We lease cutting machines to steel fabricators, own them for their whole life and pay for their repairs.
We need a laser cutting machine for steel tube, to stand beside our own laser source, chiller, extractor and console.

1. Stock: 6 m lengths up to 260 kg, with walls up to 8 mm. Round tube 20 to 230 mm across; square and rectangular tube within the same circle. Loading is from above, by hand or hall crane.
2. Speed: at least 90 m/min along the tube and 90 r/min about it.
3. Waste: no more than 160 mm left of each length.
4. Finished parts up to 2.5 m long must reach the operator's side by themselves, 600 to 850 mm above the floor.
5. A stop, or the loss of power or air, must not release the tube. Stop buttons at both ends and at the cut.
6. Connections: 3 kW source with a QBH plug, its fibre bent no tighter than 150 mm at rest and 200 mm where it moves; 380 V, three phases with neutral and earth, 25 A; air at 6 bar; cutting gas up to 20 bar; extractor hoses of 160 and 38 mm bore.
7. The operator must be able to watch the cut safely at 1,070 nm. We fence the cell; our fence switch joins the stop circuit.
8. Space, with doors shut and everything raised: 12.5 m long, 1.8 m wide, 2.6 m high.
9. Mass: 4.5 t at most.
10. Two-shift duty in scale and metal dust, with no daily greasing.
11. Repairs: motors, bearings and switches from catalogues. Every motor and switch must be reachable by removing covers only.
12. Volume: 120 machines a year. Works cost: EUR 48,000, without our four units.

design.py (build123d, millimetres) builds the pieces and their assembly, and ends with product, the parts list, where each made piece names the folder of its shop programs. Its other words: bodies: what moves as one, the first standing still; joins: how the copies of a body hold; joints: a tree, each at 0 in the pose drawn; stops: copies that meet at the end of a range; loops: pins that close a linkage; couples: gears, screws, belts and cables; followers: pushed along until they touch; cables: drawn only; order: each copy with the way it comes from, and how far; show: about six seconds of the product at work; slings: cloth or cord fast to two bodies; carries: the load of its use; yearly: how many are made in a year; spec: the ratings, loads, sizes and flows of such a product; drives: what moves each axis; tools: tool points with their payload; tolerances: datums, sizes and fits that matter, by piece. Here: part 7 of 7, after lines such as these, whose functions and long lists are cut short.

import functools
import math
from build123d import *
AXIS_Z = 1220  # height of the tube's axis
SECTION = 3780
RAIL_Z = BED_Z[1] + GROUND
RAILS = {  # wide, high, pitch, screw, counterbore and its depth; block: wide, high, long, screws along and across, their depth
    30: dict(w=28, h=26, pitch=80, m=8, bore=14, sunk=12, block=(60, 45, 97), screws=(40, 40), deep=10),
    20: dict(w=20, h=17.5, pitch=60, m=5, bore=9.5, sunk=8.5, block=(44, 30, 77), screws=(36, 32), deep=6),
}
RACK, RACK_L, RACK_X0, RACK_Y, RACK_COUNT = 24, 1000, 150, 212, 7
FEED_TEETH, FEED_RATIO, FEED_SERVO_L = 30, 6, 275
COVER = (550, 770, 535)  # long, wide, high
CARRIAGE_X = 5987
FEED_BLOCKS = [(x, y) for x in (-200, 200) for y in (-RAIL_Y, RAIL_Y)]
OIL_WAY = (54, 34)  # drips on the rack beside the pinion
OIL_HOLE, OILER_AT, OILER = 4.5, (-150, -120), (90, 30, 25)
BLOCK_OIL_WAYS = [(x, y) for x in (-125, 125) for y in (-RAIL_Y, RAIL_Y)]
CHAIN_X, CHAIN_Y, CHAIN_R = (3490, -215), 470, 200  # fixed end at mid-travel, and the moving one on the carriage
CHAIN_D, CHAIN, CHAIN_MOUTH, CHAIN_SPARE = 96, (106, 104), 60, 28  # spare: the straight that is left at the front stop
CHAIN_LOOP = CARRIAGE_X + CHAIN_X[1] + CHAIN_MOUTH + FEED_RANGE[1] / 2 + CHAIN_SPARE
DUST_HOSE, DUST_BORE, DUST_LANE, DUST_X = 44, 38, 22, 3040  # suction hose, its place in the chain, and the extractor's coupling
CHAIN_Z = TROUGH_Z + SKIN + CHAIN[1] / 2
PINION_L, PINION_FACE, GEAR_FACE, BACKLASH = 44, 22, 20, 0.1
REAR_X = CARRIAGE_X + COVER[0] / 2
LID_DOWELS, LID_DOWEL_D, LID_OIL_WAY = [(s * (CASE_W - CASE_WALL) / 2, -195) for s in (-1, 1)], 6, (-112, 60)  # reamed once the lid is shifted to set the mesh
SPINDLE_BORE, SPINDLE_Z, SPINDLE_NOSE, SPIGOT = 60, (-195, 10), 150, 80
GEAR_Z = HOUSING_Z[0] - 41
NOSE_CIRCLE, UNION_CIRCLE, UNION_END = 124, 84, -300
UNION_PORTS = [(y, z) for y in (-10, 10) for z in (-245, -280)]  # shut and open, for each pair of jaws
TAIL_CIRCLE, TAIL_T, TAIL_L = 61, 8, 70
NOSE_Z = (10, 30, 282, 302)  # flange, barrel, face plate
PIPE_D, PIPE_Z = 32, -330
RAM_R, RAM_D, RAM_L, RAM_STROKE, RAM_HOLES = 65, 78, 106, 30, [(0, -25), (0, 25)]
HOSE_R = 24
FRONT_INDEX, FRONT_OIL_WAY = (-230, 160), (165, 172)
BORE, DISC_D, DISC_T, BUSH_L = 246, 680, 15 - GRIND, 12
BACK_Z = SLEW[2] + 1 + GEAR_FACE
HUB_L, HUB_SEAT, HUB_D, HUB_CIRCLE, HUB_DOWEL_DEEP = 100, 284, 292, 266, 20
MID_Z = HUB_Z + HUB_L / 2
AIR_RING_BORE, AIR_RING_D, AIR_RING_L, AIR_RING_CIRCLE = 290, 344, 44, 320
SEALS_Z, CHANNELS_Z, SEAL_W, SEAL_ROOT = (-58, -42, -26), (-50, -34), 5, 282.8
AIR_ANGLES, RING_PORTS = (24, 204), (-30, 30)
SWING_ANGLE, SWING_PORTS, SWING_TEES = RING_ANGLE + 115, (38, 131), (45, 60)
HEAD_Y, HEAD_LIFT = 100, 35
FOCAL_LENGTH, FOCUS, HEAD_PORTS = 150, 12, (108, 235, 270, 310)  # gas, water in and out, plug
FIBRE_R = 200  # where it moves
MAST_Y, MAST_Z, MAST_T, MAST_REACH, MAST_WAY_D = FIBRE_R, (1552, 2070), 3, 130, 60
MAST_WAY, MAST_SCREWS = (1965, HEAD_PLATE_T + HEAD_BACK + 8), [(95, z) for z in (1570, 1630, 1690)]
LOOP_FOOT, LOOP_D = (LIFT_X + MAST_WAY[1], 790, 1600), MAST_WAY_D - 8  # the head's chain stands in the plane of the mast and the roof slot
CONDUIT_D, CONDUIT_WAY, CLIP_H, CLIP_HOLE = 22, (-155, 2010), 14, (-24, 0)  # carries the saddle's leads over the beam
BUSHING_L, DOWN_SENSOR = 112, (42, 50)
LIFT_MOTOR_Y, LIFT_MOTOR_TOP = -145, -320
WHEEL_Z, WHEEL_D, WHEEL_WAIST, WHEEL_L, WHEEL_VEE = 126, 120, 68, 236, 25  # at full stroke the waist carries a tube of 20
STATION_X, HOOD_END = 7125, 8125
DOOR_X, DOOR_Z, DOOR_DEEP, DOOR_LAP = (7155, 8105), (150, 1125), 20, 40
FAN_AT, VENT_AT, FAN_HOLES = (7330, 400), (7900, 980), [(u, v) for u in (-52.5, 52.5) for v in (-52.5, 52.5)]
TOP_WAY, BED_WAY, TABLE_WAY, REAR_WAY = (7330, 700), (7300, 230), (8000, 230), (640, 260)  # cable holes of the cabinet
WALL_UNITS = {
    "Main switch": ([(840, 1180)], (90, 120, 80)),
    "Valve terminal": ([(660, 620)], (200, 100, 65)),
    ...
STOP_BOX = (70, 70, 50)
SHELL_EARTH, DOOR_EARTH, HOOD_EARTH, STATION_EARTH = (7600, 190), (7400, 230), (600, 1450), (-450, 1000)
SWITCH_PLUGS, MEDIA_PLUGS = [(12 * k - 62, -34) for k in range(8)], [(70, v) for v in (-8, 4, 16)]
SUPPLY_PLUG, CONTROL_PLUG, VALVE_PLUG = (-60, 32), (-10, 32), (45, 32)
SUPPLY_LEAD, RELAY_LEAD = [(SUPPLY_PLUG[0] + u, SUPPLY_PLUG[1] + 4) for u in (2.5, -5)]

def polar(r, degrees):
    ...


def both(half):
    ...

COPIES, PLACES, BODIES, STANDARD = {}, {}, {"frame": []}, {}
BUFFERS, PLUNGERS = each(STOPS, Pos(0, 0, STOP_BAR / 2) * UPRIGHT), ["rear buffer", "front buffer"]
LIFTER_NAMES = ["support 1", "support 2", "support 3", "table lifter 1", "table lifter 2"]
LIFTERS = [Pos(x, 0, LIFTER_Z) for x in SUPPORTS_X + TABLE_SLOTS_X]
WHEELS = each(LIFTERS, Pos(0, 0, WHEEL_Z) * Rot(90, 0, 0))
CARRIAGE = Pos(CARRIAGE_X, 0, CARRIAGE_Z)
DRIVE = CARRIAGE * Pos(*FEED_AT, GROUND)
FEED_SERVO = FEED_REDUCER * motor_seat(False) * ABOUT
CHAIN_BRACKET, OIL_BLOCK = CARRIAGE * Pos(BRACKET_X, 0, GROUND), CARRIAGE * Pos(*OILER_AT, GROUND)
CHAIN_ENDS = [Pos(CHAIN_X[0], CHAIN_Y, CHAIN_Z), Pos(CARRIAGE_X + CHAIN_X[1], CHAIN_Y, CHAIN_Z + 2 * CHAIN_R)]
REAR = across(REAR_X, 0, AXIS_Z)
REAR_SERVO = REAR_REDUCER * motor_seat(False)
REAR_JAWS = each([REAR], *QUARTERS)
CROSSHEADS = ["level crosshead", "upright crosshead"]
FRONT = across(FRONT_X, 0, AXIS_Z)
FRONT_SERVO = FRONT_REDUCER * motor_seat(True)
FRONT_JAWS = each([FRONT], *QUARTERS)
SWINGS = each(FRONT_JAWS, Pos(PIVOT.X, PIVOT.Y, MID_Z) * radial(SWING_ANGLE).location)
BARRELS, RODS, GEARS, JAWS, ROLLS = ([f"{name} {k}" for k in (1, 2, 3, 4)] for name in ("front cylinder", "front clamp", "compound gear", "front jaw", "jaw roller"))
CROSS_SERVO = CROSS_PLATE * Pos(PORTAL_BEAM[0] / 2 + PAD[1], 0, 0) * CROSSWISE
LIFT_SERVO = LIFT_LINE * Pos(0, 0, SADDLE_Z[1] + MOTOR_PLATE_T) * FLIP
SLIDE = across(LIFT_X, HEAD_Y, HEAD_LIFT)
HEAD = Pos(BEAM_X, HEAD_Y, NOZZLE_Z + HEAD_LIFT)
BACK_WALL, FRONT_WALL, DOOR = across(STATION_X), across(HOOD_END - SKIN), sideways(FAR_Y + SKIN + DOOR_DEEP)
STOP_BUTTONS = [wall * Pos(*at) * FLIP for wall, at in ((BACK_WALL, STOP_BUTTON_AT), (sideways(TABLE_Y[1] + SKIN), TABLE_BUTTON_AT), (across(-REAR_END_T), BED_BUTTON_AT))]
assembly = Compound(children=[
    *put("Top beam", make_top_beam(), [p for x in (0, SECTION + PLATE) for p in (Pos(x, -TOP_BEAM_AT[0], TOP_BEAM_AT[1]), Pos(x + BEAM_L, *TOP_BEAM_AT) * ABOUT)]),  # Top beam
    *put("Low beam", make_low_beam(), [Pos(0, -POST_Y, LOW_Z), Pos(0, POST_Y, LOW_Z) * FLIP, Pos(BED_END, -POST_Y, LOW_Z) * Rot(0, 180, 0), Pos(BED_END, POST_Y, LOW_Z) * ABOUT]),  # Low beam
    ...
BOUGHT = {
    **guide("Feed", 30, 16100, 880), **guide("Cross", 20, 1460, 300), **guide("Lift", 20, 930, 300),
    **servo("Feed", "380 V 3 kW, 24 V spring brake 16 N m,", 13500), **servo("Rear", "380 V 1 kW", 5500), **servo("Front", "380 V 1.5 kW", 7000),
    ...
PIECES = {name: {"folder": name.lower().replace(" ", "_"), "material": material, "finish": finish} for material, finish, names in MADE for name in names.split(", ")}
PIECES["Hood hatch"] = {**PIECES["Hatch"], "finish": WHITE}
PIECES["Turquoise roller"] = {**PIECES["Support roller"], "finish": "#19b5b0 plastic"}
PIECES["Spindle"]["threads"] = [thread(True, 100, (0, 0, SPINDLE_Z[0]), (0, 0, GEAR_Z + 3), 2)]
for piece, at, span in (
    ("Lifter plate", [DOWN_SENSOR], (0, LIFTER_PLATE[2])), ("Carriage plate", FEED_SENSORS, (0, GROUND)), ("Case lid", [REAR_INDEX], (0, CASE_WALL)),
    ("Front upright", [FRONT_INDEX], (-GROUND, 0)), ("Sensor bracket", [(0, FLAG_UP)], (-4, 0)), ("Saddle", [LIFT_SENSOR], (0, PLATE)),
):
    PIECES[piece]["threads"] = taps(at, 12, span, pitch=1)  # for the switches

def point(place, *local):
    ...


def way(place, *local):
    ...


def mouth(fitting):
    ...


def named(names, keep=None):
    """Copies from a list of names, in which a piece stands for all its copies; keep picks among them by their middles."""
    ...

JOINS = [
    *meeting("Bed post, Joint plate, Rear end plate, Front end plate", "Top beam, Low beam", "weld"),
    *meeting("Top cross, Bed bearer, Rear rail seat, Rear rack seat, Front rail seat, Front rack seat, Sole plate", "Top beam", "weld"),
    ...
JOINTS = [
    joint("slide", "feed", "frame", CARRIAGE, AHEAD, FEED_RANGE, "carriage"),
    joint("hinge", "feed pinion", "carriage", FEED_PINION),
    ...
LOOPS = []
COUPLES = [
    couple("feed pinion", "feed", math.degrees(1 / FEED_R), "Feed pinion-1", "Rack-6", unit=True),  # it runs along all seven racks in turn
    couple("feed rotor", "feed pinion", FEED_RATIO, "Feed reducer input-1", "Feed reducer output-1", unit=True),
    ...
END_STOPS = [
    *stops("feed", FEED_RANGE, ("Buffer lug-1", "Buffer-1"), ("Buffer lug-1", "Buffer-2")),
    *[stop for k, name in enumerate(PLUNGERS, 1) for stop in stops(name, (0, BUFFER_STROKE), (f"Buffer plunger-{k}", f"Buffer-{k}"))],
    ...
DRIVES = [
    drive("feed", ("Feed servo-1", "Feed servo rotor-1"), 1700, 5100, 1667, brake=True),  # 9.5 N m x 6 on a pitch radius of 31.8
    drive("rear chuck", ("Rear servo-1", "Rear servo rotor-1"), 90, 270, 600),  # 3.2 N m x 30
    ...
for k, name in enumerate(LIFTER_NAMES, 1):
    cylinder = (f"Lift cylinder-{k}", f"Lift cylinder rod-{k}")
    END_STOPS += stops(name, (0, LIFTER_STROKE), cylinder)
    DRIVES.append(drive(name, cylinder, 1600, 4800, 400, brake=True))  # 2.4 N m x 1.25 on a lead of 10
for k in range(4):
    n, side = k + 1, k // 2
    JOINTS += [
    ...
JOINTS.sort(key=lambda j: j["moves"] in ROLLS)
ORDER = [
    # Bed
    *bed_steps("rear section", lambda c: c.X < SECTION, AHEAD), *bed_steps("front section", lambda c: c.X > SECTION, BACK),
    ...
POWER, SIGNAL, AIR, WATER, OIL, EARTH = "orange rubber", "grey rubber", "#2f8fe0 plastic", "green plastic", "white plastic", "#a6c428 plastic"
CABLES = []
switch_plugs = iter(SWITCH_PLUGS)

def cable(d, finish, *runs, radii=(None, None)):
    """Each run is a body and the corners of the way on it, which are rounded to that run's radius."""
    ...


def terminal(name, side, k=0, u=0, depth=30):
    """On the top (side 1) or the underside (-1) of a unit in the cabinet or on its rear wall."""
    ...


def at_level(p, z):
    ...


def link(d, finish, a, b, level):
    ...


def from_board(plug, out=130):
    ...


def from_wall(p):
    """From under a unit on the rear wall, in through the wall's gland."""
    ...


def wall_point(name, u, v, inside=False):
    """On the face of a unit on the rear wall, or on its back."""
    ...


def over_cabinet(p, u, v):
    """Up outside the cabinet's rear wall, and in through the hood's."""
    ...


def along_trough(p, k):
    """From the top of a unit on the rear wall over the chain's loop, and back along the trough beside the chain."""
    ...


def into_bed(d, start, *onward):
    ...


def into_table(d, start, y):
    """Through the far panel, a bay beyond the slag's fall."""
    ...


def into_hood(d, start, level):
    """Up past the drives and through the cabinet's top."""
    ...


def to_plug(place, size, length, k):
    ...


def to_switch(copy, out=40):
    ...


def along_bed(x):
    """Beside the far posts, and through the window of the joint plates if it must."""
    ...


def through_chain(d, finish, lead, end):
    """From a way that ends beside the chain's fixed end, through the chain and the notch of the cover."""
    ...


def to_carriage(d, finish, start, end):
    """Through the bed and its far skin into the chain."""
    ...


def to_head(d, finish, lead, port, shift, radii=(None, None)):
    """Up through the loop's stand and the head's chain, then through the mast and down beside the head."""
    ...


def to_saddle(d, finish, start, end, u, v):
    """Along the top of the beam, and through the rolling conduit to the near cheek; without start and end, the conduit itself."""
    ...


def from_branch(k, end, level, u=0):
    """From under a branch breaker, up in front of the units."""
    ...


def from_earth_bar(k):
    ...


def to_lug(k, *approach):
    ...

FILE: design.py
def lay_cables():
    # Mains: main switch, breaker, filter, contactor, drives; the 24 V supply and the small drives each have a branch breaker
    inlet, breaker = point(BACK_WALL, *WALL_UNITS["Main switch"][0][0], 0), terminal("Breaker", -1)
    cable(12, "black rubber", ("frame", [inlet, (STATION_X + 45, *inlet[1:]), (STATION_X + 45, inlet[1], 470), at_level(breaker, 470), breaker]))
    link(12, "black rubber", terminal("Breaker", 1), terminal("Mains filter", 1), 760)
    link(12, "black rubber", terminal("Mains filter", -1), terminal("Contactor", -1), 470)
    link(7, "black rubber", terminal("Mains filter", -1, 0, -25), terminal("Branch breaker", 1), 490)
    from_branch(0, terminal("Power supply", 1), 745)
    start, end = terminal("Contactor", 1, 0, 0, 68), terminal("Branch breaker", 1, 1)
    cable(7, "black rubber", ("frame", [start, at_level(start, 710), (start[0], 630, 710), (start[0], 630, 475), at_level(end, 475), end]))
    link(7, "black rubber", terminal("Branch breaker", 1, 1, -10, 50), terminal("Branch breaker", 1, 2, 0, 50), 470)
    for k in range(2):
        from_branch(1, terminal("Small drive", -1, k, 0, 110), 780 + 10 * k, 16 * k - 8)
    drives = [("Large drive", 0), ("Large drive", 1), ("Large drive", 2), ("Small drive", 0), ("Small drive", 1)]
    for n, (name, k) in enumerate(drives[:3]):
        link(9, "black rubber", terminal("Contactor", 1, 0, 0, 20 + 12 * n), terminal(name, -1, k, 0, 110), 765 + 5 * n)
    # 24 V, stop circuit and bus
    for n, name in enumerate(("Safety relay", "Height controller")):
        link(6, SIGNAL, terminal("Power supply", -1, 0, 0, 20 + 12 * n), terminal(name, -1), 500 - 12 * n)
    for n, end in enumerate((terminal("Controller", -1, 0, 60), terminal("Small drive", -1, 1))):
        link(6, SIGNAL, terminal("Power supply", 1, 0, -20, 50 + 12 * n), end, 730)
    feed, fan = terminal("Power supply", -1, 0, 0, 90), point(DOOR, FAN_AT[0], FAN_AT[1] + 60, 20)
    cable(5, SIGNAL, ("frame", [feed, at_level(feed, 520), (feed[0], 780, 520), (DOOR_X[0] + 110, 780, 520)]), ("door", [(DOOR_X[0] + 110, fan[1], 520), at_level(fan, 520), fan]))
    for start, plug in ((terminal("Power supply", 1, 0, -20, 90), SUPPLY_LEAD), (terminal("Controller", -1, 0, 0, 50), CONTROL_PLUG)):
        end = from_board(plug, 70)
        cable(7, SIGNAL, ("frame", [start, at_level(start, 750), at_level(end[1], 750), *end[::-1]]) if plug == SUPPLY_LEAD else ("frame", [start, *end[::-1]]))
    start, end = terminal("Safety relay", 1, 0, -12, 95), from_board(RELAY_LEAD, 95)  # the valves' 24 V
    cable(5, SIGNAL, ("frame", [start, at_level(start, 705), at_level(end[1], 705), *end[::-1]]))
    link(5, SIGNAL, terminal("Safety relay", 1), terminal("Contactor", 1, 0, -15), 715)
    link(5, SIGNAL, terminal("Safety relay", 1, 0, 0, 80), terminal("Large drive", -1, 2, -25, 60), 800)
    link(6, SIGNAL, terminal("Controller", -1, 0, 80), terminal("Height controller", 1), 790)
    for (a, j), (b, k) in zip(drives, drives[1:]):  # safe torque off, from drive to drive
        link(5, SIGNAL, terminal(a, 1, j, -12, 60), terminal(b, 1, k, 12, 60), 1090)
    for u, end in ((-8, terminal("Controller", -1, 0, -60)), (8, terminal("Safety relay", -1, 0, 0, 55))):  # laser source, console and fence
        start = wall_point("Media panel", u, -12, True)
        cable(7, SIGNAL, ("frame", [start, (end[0], *start[1:]), (end[0], start[1], end[2] - 45), at_level(end, end[2] - 45), end]))
    chain = [*drives, ("Controller", 0)]
    for (a, j), (b, k) in zip(chain, chain[1:]):
        link(6, "green rubber", terminal(a, 1, j, -12), terminal(b, 1, k, 12), 1090)
    relay = [[p, at_level(p, 520), (p[0], 740, 520)] for p in (terminal("Safety relay", -1, 0, u, 90) for u in (0, -12, 12))]
    station, table, bed = point(STOP_BUTTONS[0], 0, 0, 0), point(STOP_BUTTONS[1], 0, 0, 0), point(STOP_BUTTONS[2], STOP_BOX[0] / 2, 0, 25)
    cable(6, SIGNAL, ("frame", [*into_hood(6, relay[0], 1700), (7190, TOP_WAY[1], 1700), (7190, -430, 1700), (7190, *station[1:]), station]))
    trunk = into_table(6, relay[1], 300)
    cable(6, SIGNAL, ("frame", [*trunk, (table[0], *trunk[-1][1:]), (table[0], trunk[-1][1], table[2]), table]))
    trunk = into_bed(6, relay[2], *along_bed(200))
    cable(6, SIGNAL, ("frame", [*trunk, (200, -100, trunk[-1][2]), (200, -100, bed[2]), (bed[0], -100, bed[2]), bed]))
    # Valves, pressure switch and lubricator; air from the regulator to the valves
    for name, side, plug in zip(("Valve terminal", "Air regulator", "Gas valve", "Lubricator"), (95, 0, 15, 40), (VALVE_PLUG, *MEDIA_PLUGS)):
        start, end = from_wall(terminal(name, -1, 0, side)), from_board(plug, 140)
        cable(6, SIGNAL, ("frame", [*start[:-1], (end[1][0], *start[-1][1:]), *end[::-1]]))
    link(12, AIR, terminal("Air regulator", 1), terminal("Valve terminal", 1, 0, 60), 760)

    ends = [Vector(point(place, CHAIN_MOUTH, 0, 0)) for place in CHAIN_ENDS]
    loop = [(CHAIN_LOOP, CHAIN_Y, end.Z) for end in ends]
    cable(CHAIN_D, "black plastic", ("frame", [ends[0], loop[0]]), ("carriage", [loop[1], ends[1]]))
    # The dust hose is clipped on its spigots
    y, top, behind = CHAIN_Y + DUST_LANE, ends[1].Z, REAR_X - COVER[0] - 160
    carried = [(CHAIN_LOOP, y, top), (behind, y, top), (behind, y, AXIS_Z), (behind, 0, AXIS_Z), point(REAR, 0, 0, UNION_END - TAIL_L)]
    cable(DUST_HOSE, "grey plastic", ("frame", [(DUST_X + 60, y, CHAIN_Z), (CHAIN_LOOP, y, CHAIN_Z)]), ("carriage", carried))

    # Carriage: both servos, three switches, air for both pairs of jaws, and oil
    for k, (d, finish) in enumerate(((11, POWER), (7, "green rubber"))):
        end = to_plug(FEED_SERVO, 130, FEED_SERVO_L, k)
        side = (end[0][0] + 14 * k, end[0][1] + 20 * k)
        to_carriage(d, finish, [terminal("Large drive", -1, 1, 0, 150 + 25 * k)], [(*side, 1080), (*side, end[0][2]), end[1]])
        end = to_plug(REAR_SERVO, 130, 150, k)
        to_carriage(d - 1, finish, [terminal("Large drive", -1, 2, 0, 150 + 25 * k)], [(5915 + 14 * k, 320, end[0][2]), *end])
    for k, (y, z) in enumerate(UNION_PORTS):
        valve = terminal("Valve terminal", 1, 0, -40 - 15 * k, 42)
        through_chain(8, AIR, along_trough(valve, k), [point(REAR, 320 + y, -120, z), point(REAR, 320 + y, y, z), point(REAR, 52, y, z)])
    for k, copy in enumerate(("Feed switch-1", "Feed switch-2", "Index switch-1")):
        end = to_switch(copy, (80, 90, 50)[k])
        to_carriage(5, SIGNAL, from_board(next(switch_plugs)), [(5955 + 9 * k, 300, end[0][2]), *([(5955 + 9 * k, *end[0][1:])] if k < 2 else []), *end])
    supply = [point(OIL_BLOCK, x, 0, 10) for x in (135, OILER[0] / 2)]
    through_chain(4, OIL, along_trough(terminal("Lubricator", -1, 0, -50, 25), 4), [(supply[0][0], 290, 905), at_level(supply[0], 905), *supply])
    to_carriage(5, EARTH, from_earth_bar(0), to_lug(6, (50, 0, 45)))

    # The distributor meters oil to the four blocks, the rack and the rear chuck's gears
    aisle, nipple = CARRIAGE_X - 30, RAILS[30]["block"][2] / 2
    ends = [[point(CARRIAGE, x, y, -13), point(CARRIAGE, block - math.copysign(nipple, x), y, -13)] for (x, y), (block, _) in zip(BLOCK_OIL_WAYS, FEED_BLOCKS)]
    ends += [[at_level(point(DRIVE, *OIL_WAY, 0), RAIL_Z + RACK + 2)], [point(REAR, -70, LID_OIL_WAY[1], -260), *(point(REAR, *LID_OIL_WAY, z) for z in (-260, GEAR_Z + GEAR_FACE / 2))]]
    for k, end in enumerate(ends):
        start, level = point(OIL_BLOCK, 15 * k - 37.5, 0, OILER[2]), 960 - 6 * k
        round_drive = [(aisle, y, level) for y in (start[1], end[0][1])] if end[0][1] > 0 else []
        cable(4, OIL, ("carriage", [start, at_level(start, level), *round_drive, at_level(end[0], level), *end]))

    # Lifters: power, and bus with 24 V and safe torque off, loop from motor to motor; each down switch plugs into its own drive
    for d, finish, side, start in ((9, POWER, -18, terminal("Branch breaker", -1, 2, 0, 50)), (7, "green rubber", 18, terminal("Controller", -1, 0, -90, 50))):
        level, y, lead = 390 - side, LIFT_MOTOR_Y + side, [start, at_level(start, 305), (start[0], 660, 305)]
        for trunk, row, heading in ((into_bed(d, lead, (BED_WAY[0], y, BED_WAY[1])), LIFTERS[2::-1], -1), (into_table(d, lead, y), LIFTERS[3:], 1)):
            plugs = [point(place, heading * x, y, LIFT_MOTOR_TOP) for place in row for x in both(25)]
            cable(d, finish, ("frame", [*trunk, at_level(trunk[-1], level), at_level(plugs[0], level), plugs[0]]))
            for a, b in zip(plugs[1::2], plugs[2::2]):
                window = [(SECTION + x, w, level) for x, w in ((400, y), (100, side - 60), (-100, side - 60), (-400, y))] if b[0] < SECTION else []
                cable(d, finish, ("frame", [a, at_level(a, level), *window, at_level(b, level), b]))
    for k, place in enumerate(LIFTERS, 1):
        link(5, SIGNAL, to_switch(f"Down switch-{k}")[1], point(place, DOWN_SENSOR[0], LIFT_MOTOR_Y, LIFT_MOTOR_TOP), 460)

    # Under the hood: front chuck, cross slide, lift and head
    for k, (d, finish) in enumerate(((10, POWER), (7, "green rubber"))):
        end = to_plug(FRONT_SERVO, 130, 170, k)
        cable(d, finish, ("frame", [*into_hood(d, [terminal("Large drive", 1, 0, 0, 150 + 25 * k)], end[0][2]), (end[0][0] + 14 * k, 560, end[0][2]), *end]))
        end = to_plug(CROSS_SERVO, 80, 125, k)
        cable(d - 2, finish, ("frame", [*into_hood(d - 2, [terminal("Small drive", 1, 0, 0, 110 + 25 * k)], end[0][2]), *end]))
        to_saddle(d - 2, finish, [terminal("Small drive", 1, 1, 0, 110 + 25 * k)], to_plug(LIFT_SERVO, 60, 130, k), 8 * k - 4, -3 * k)
    to_saddle(5, SIGNAL, from_board(next(switch_plugs), 230), to_switch("Lift switch-1"), 4, 3)
    to_saddle(CONDUIT_D, "black plastic", None, None, 0, 0)
    for k, (angle, z) in enumerate(zip(RING_PORTS, CHANNELS_Z)):
        lead, end = over_cabinet(wall_point("Valve terminal", 60 + 20 * k, 0), -30, 12 * k - 6), [point(FRONT, *polar(AIR_RING_D / 2 + out, angle), z) for out in (75, 18)]
        cable(8, AIR, ("frame", [*lead, (7275, *lead[-1][1:]), (7275, 320, lead[-1][2]), *end]))
    lead, drip = over_cabinet(wall_point("Lubricator", 45, 0), -24, -20), point(FRONT, *FRONT_OIL_WAY, BACK_Z - GEAR_FACE / 2)
    cable(4, OIL, ("frame", [*lead, (7262, *lead[-1][1:]), (7262, 500, drip[2]), (7262, *drip[1:]), drip]))
    for k, copy in enumerate(("Cross switch-1", "Cross switch-2", "Index switch-2")):
        end = to_switch(copy, (50, 40, 33)[k])
        level = max(end[0][2], 1590)
        cable(5, SIGNAL, ("frame", [*into_hood(5, from_board(next(switch_plugs), 230), level), (end[0][0], 560, level), *[at_level(end[0], level)] * (k == 2), *end]))
    end = to_switch("Jaw switch-1")
    cable(5, SIGNAL, ("frame", [*into_hood(5, from_board(next(switch_plugs), 230), 1480), (end[0][0], 560, 1480), at_level(end[0], 1480), *end]))

    def head_port(k):
        return [point(HEAD, 15, y, HEAD_PORTS[k]) for y in (136 - 11 * k, 64)]

    # The head's chain is 1050 long, bends every way and stops at the fibre's radius; its links aren't drawn
    cable(LOOP_D, "black plastic", ("frame", [LOOP_FOOT, at_level(LOOP_FOOT, LOOP_FOOT[2] + 20)]), ("head", [point(SLIDE, MAST_Y + y, *MAST_WAY) for y in (20, -MAST_T)]))
    for d, finish, start, port, (u, v), radii in (
        (10, "black rubber", wall_point("Media panel", -40, 16), [point(HEAD, 0, 0, 530)], (-8, 0), (150, FIBRE_R)),  # fibre
        (10, "black plastic", wall_point("Gas valve", -15, 0), head_port(0), (8, 14), (None, None)),
        (6, WATER, wall_point("Media panel", -20, -20), head_port(1), (16, 4), (None, None)),
        (6, WATER, wall_point("Media panel", -48, -20), head_port(2), (16, -6), (None, None)),
    ):
        to_head(d, finish, over_cabinet(start, v, -u), port, (u, v), radii)
    sensor_lead = terminal("Height controller", -1, 0, -30)
    to_head(7, SIGNAL, into_hood(7, [sensor_lead, at_level(sensor_lead, 520), (sensor_lead[0], 755, 520)], 1460), head_port(3), (6, -16))

    # Earth: from the inlet to the bar, and from there to every frame and cover that stands apart
    bar = from_earth_bar(9)
    cable(5, EARTH, ("frame", [(STATION_X, inlet[1] + 14, inlet[2]), (STATION_X + 25, inlet[1] + 14, inlet[2]), (STATION_X + 25, inlet[1] + 14, 445), *bar[::-1]]))
    for k in range(2):
        start, end = from_earth_bar(k + 1), to_lug(k, (50, 0, 60))
        cable(5, EARTH, ("frame", [*start, at_level(start[-1], end[0][2]), *end]))
    cable(5, EARTH, ("frame", [*into_hood(5, from_earth_bar(3), 1530), *to_lug(2, (80, 0, 40))]))
    cable(5, EARTH, ("frame", [*into_hood(5, from_earth_bar(4), 1720), (7170, TOP_WAY[1], 1720), (7170, STATION_EARTH[0], 1720), *to_lug(3, (100, 0, 45))]))
    cable(5, EARTH, ("frame", [*into_bed(5, from_earth_bar(5), (BED_WAY[0], 410, BED_WAY[1])), *to_lug(4, (90, 0, 50))]))
    cable(5, EARTH, ("frame", [*into_table(5, from_earth_bar(6), -300), (8600, -300, 480), *to_lug(5, (100, 60, -60), (100, 60, 3))]))
    to_head(5, EARTH, into_hood(5, from_earth_bar(7), 1475), to_lug(7, (90, 0, 35)), (-6, -16))

    # In the chucks each air channel feeds a ring line, with a branch to each of its cylinders: a pair at the rear, all four in front
    def ring_line(d, body, place, lead, r, z, start, arc=300):
        cable(d, AIR, (body, lead))
        CABLES[-1]["through"] += [[body, point(place, *polar(r, a), z), way(place, *polar(1, a + 90), 0)] for a in range(start, start + arc + 1, 30)]

    for k, port in enumerate((20, 28, 48, 56)):
        angle, z = 90 * k - 45, NOSE_Z[1] + port
        ring_line(4, "rear chuck", REAR, [point(REAR, *polar(HOSE_R, angle), w) for w in (SPINDLE_Z[0], z - 15)], PIPE_D / 2 + 3, z, angle + 45, 180)
        for jaw in REAR_JAWS[2:] if k % 2 else REAR_JAWS[:2]:
            cable(4, AIR, ("rear chuck", [point(jaw, r, 0, z) for r in (PIPE_D / 2 + 3, RAM_R - RAM_D / 2)]))
    for k, angle in enumerate(AIR_ANGLES):
        z, r = MID_Z + 24 * k - 12, DISC_D / 2 - 7
        ring_line(6, "front chuck", FRONT, [point(FRONT, *polar(q, angle), w) for q, w in ((HUB_D / 2 + 18, MID_Z), (r - 32, z))], r, z, angle + 6)
        for jaw, swing, barrel in zip(FRONT_JAWS, SWINGS, BARRELS):
            tee = SWING_TEES[k]
            cable(6, AIR, ("front chuck", [point(jaw, *polar(q, tee), z) for q in (r, r - 6)]), (barrel, [point(swing, -out, 0, SWING_PORTS[k]) for out in (48, 45)]))


if COPIES:
    lay_cables()

CLAMPS = {**dict.fromkeys(CROSSHEADS, 18), **dict.fromkeys(RODS[::2], 45)}
product = {
    "name": "Two-chuck fibre laser tube cutter",
    "yearly": 120,
    "pieces": {**PIECES, **BOUGHT, **STANDARD},
    "bodies": BODIES,
    "joins": JOINS,
    # Each pair is screwed together, set true with a dial gauge, drilled and reamed through the disc, and marked: first the sleeve, then the hub
    "tolerances": {"together": [["Air sleeve", "Back disc"], ["Chuck hub", "Back disc"], ["Chuck hub", "Face disc"]]},
    "joints": JOINTS,
    "loops": LOOPS,
    "couples": COUPLES,
    "stops": END_STOPS,
    "followers": [{"joint": name, "between": [f"Buffer plunger-{k}", "Buffer lug-1"], "toward": -1} for k, name in enumerate(PLUNGERS, 1)],
    "slings": [["Near bellows-1", "frame", "saddle"], ["Far bellows-1", "frame", "saddle"], ["Lift bellows-1", "saddle", "head"]],
    "drives": DRIVES,
    "tools": [
        {"on": "Nozzle-1", "at": point(HEAD, 0, 0, 0), "payload_kg": 0},
        {"on": "Jaw plate-1", "at": point(REAR, 0, 0, NOSE_Z[3]), "payload_kg": 260},
        *[{"on": roller, "at": point(place, 0, WHEEL_WAIST / 2, 0), "payload_kg": 130} for roller, place in zip(named("Turquoise roller, Support roller"), WHEELS)],  # half a tube at most
    ],
    # Rails: 380 V with neutral and earth, 20 A, from the main switch, breaker and filter through the contactor to three large drives
    # (feed, rear and front chuck; 24 A peak on 2.5 mm2). 220 V, phase to neutral on 1.5 mm2, a 10 A breaker on each phase: one before the
    # contactor for the power supply; behind it one for the two small drives (cross, lift; 15 A peak), and one for the five lifters' own
    # drives (1.4 kW with the heaviest tube). Each servo has an orange power cable with its earth core and a green encoder or bus cable;
    # the power cables of feed and lift also carry their spring brakes, which the drives switch.
    # 24 V 10 A from the power supply: controller, height controller (and by it the head's focus motor and nozzle sensor), safety relay,
    # brakes, fan and I/O board. The board passes eight inductive switches, the air supply's and the three clamps' pressure switches to the
    # controller through optocouplers at 24 V, and works six valve coils, the gas valve and the lubricator (0.8 A).
    # Stop, category 1: any of the three buttons, or the console's button or the fence switch by way of the media panel, opens the safety
    # relay. At once it takes away the laser's enable and the valves' 24 V, and every drive brakes (the feed at 8 m/s2 in 0.21 s, or with a tube above 160 kg at 5 in 0.33 s);
    # after 0.5 s it drops the drives' torque and the contactor. The brakes of feed, lift and lifters close then, and on loss of mains.
    # While a feed switch is covered, the drive slows the feed to 250 mm/s, or its speed monitor cuts the torque and closes the brake (the switches have still to be wired straight to that drive too); the feed enters the front chuck only if the jaw switch saw it open.
    # Earth, 4 mm2 from the bar: cabinet, door, hood, station, bed, table, carriage and head.
    # Air at 6 bar from the regulator to three valves, each with its own pressure: level and upright rear jaws, front jaws. Without current
    # a valve vents both lines, and the check valves lock the air in the cylinders: after a stop, a power cut or a burst hose the jaws stay
    # as they are. No fluid enters the cabinet. Cables are tied at each gland and chain end, and the ring lines' tees aren't drawn
    "cables": CABLES,
    "order": ORDER,
    "show": [
        {"move": {"feed": -5200}, "seconds": 1.3},
        {"move": {**dict.fromkeys(LIFTER_NAMES[:3], 400), **CLAMPS, "cross": -HEAD_Y, "lift": 120}, "seconds": 0.8},
        {"move": {"feed": -4300, "rear chuck": 360, "front chuck": 360, "lift": 15, "focus": -6}, "seconds": 1.4},
        {"move": {**dict.fromkeys(LIFTER_NAMES[:3], 0), **dict.fromkeys(LIFTER_NAMES[3:], 400), "cross": -HEAD_Y - 60, "lift": 60}, "seconds": 0.7},
        {"move": {"feed": 0, "rear chuck": 720, "front chuck": 720, "cross": -HEAD_Y + 60, "lift": 15}, "seconds": 1.6},
        {"move": {**dict.fromkeys(LIFTER_NAMES[3:], 0), **dict.fromkeys(CLAMPS, 0), "cross": 0, "lift": 0, "focus": 0}, "seconds": 0.7},
    ],
    "carries": [{"on": named("Turquoise roller, Support roller-1, Support roller-2"), "newtons": 2600}],
    "spec": {
        "size": [11050, 1590, 2110],
        "grams": 3750000,
        "volts": 380,
        "flows": [
            {"of": "nitrogen", "bar": 20, "in": point(HEAD, 15, 60, HEAD_PORTS[0]), "out": point(HEAD, 0, 0, 14)},
            *[{"of": "air", "bar": 6, "in": mouth(f"Ring fitting-{k}"), "out": mouth(f"Hub fitting-{k}")} for k in (1, 2)],
        ],
    },
}
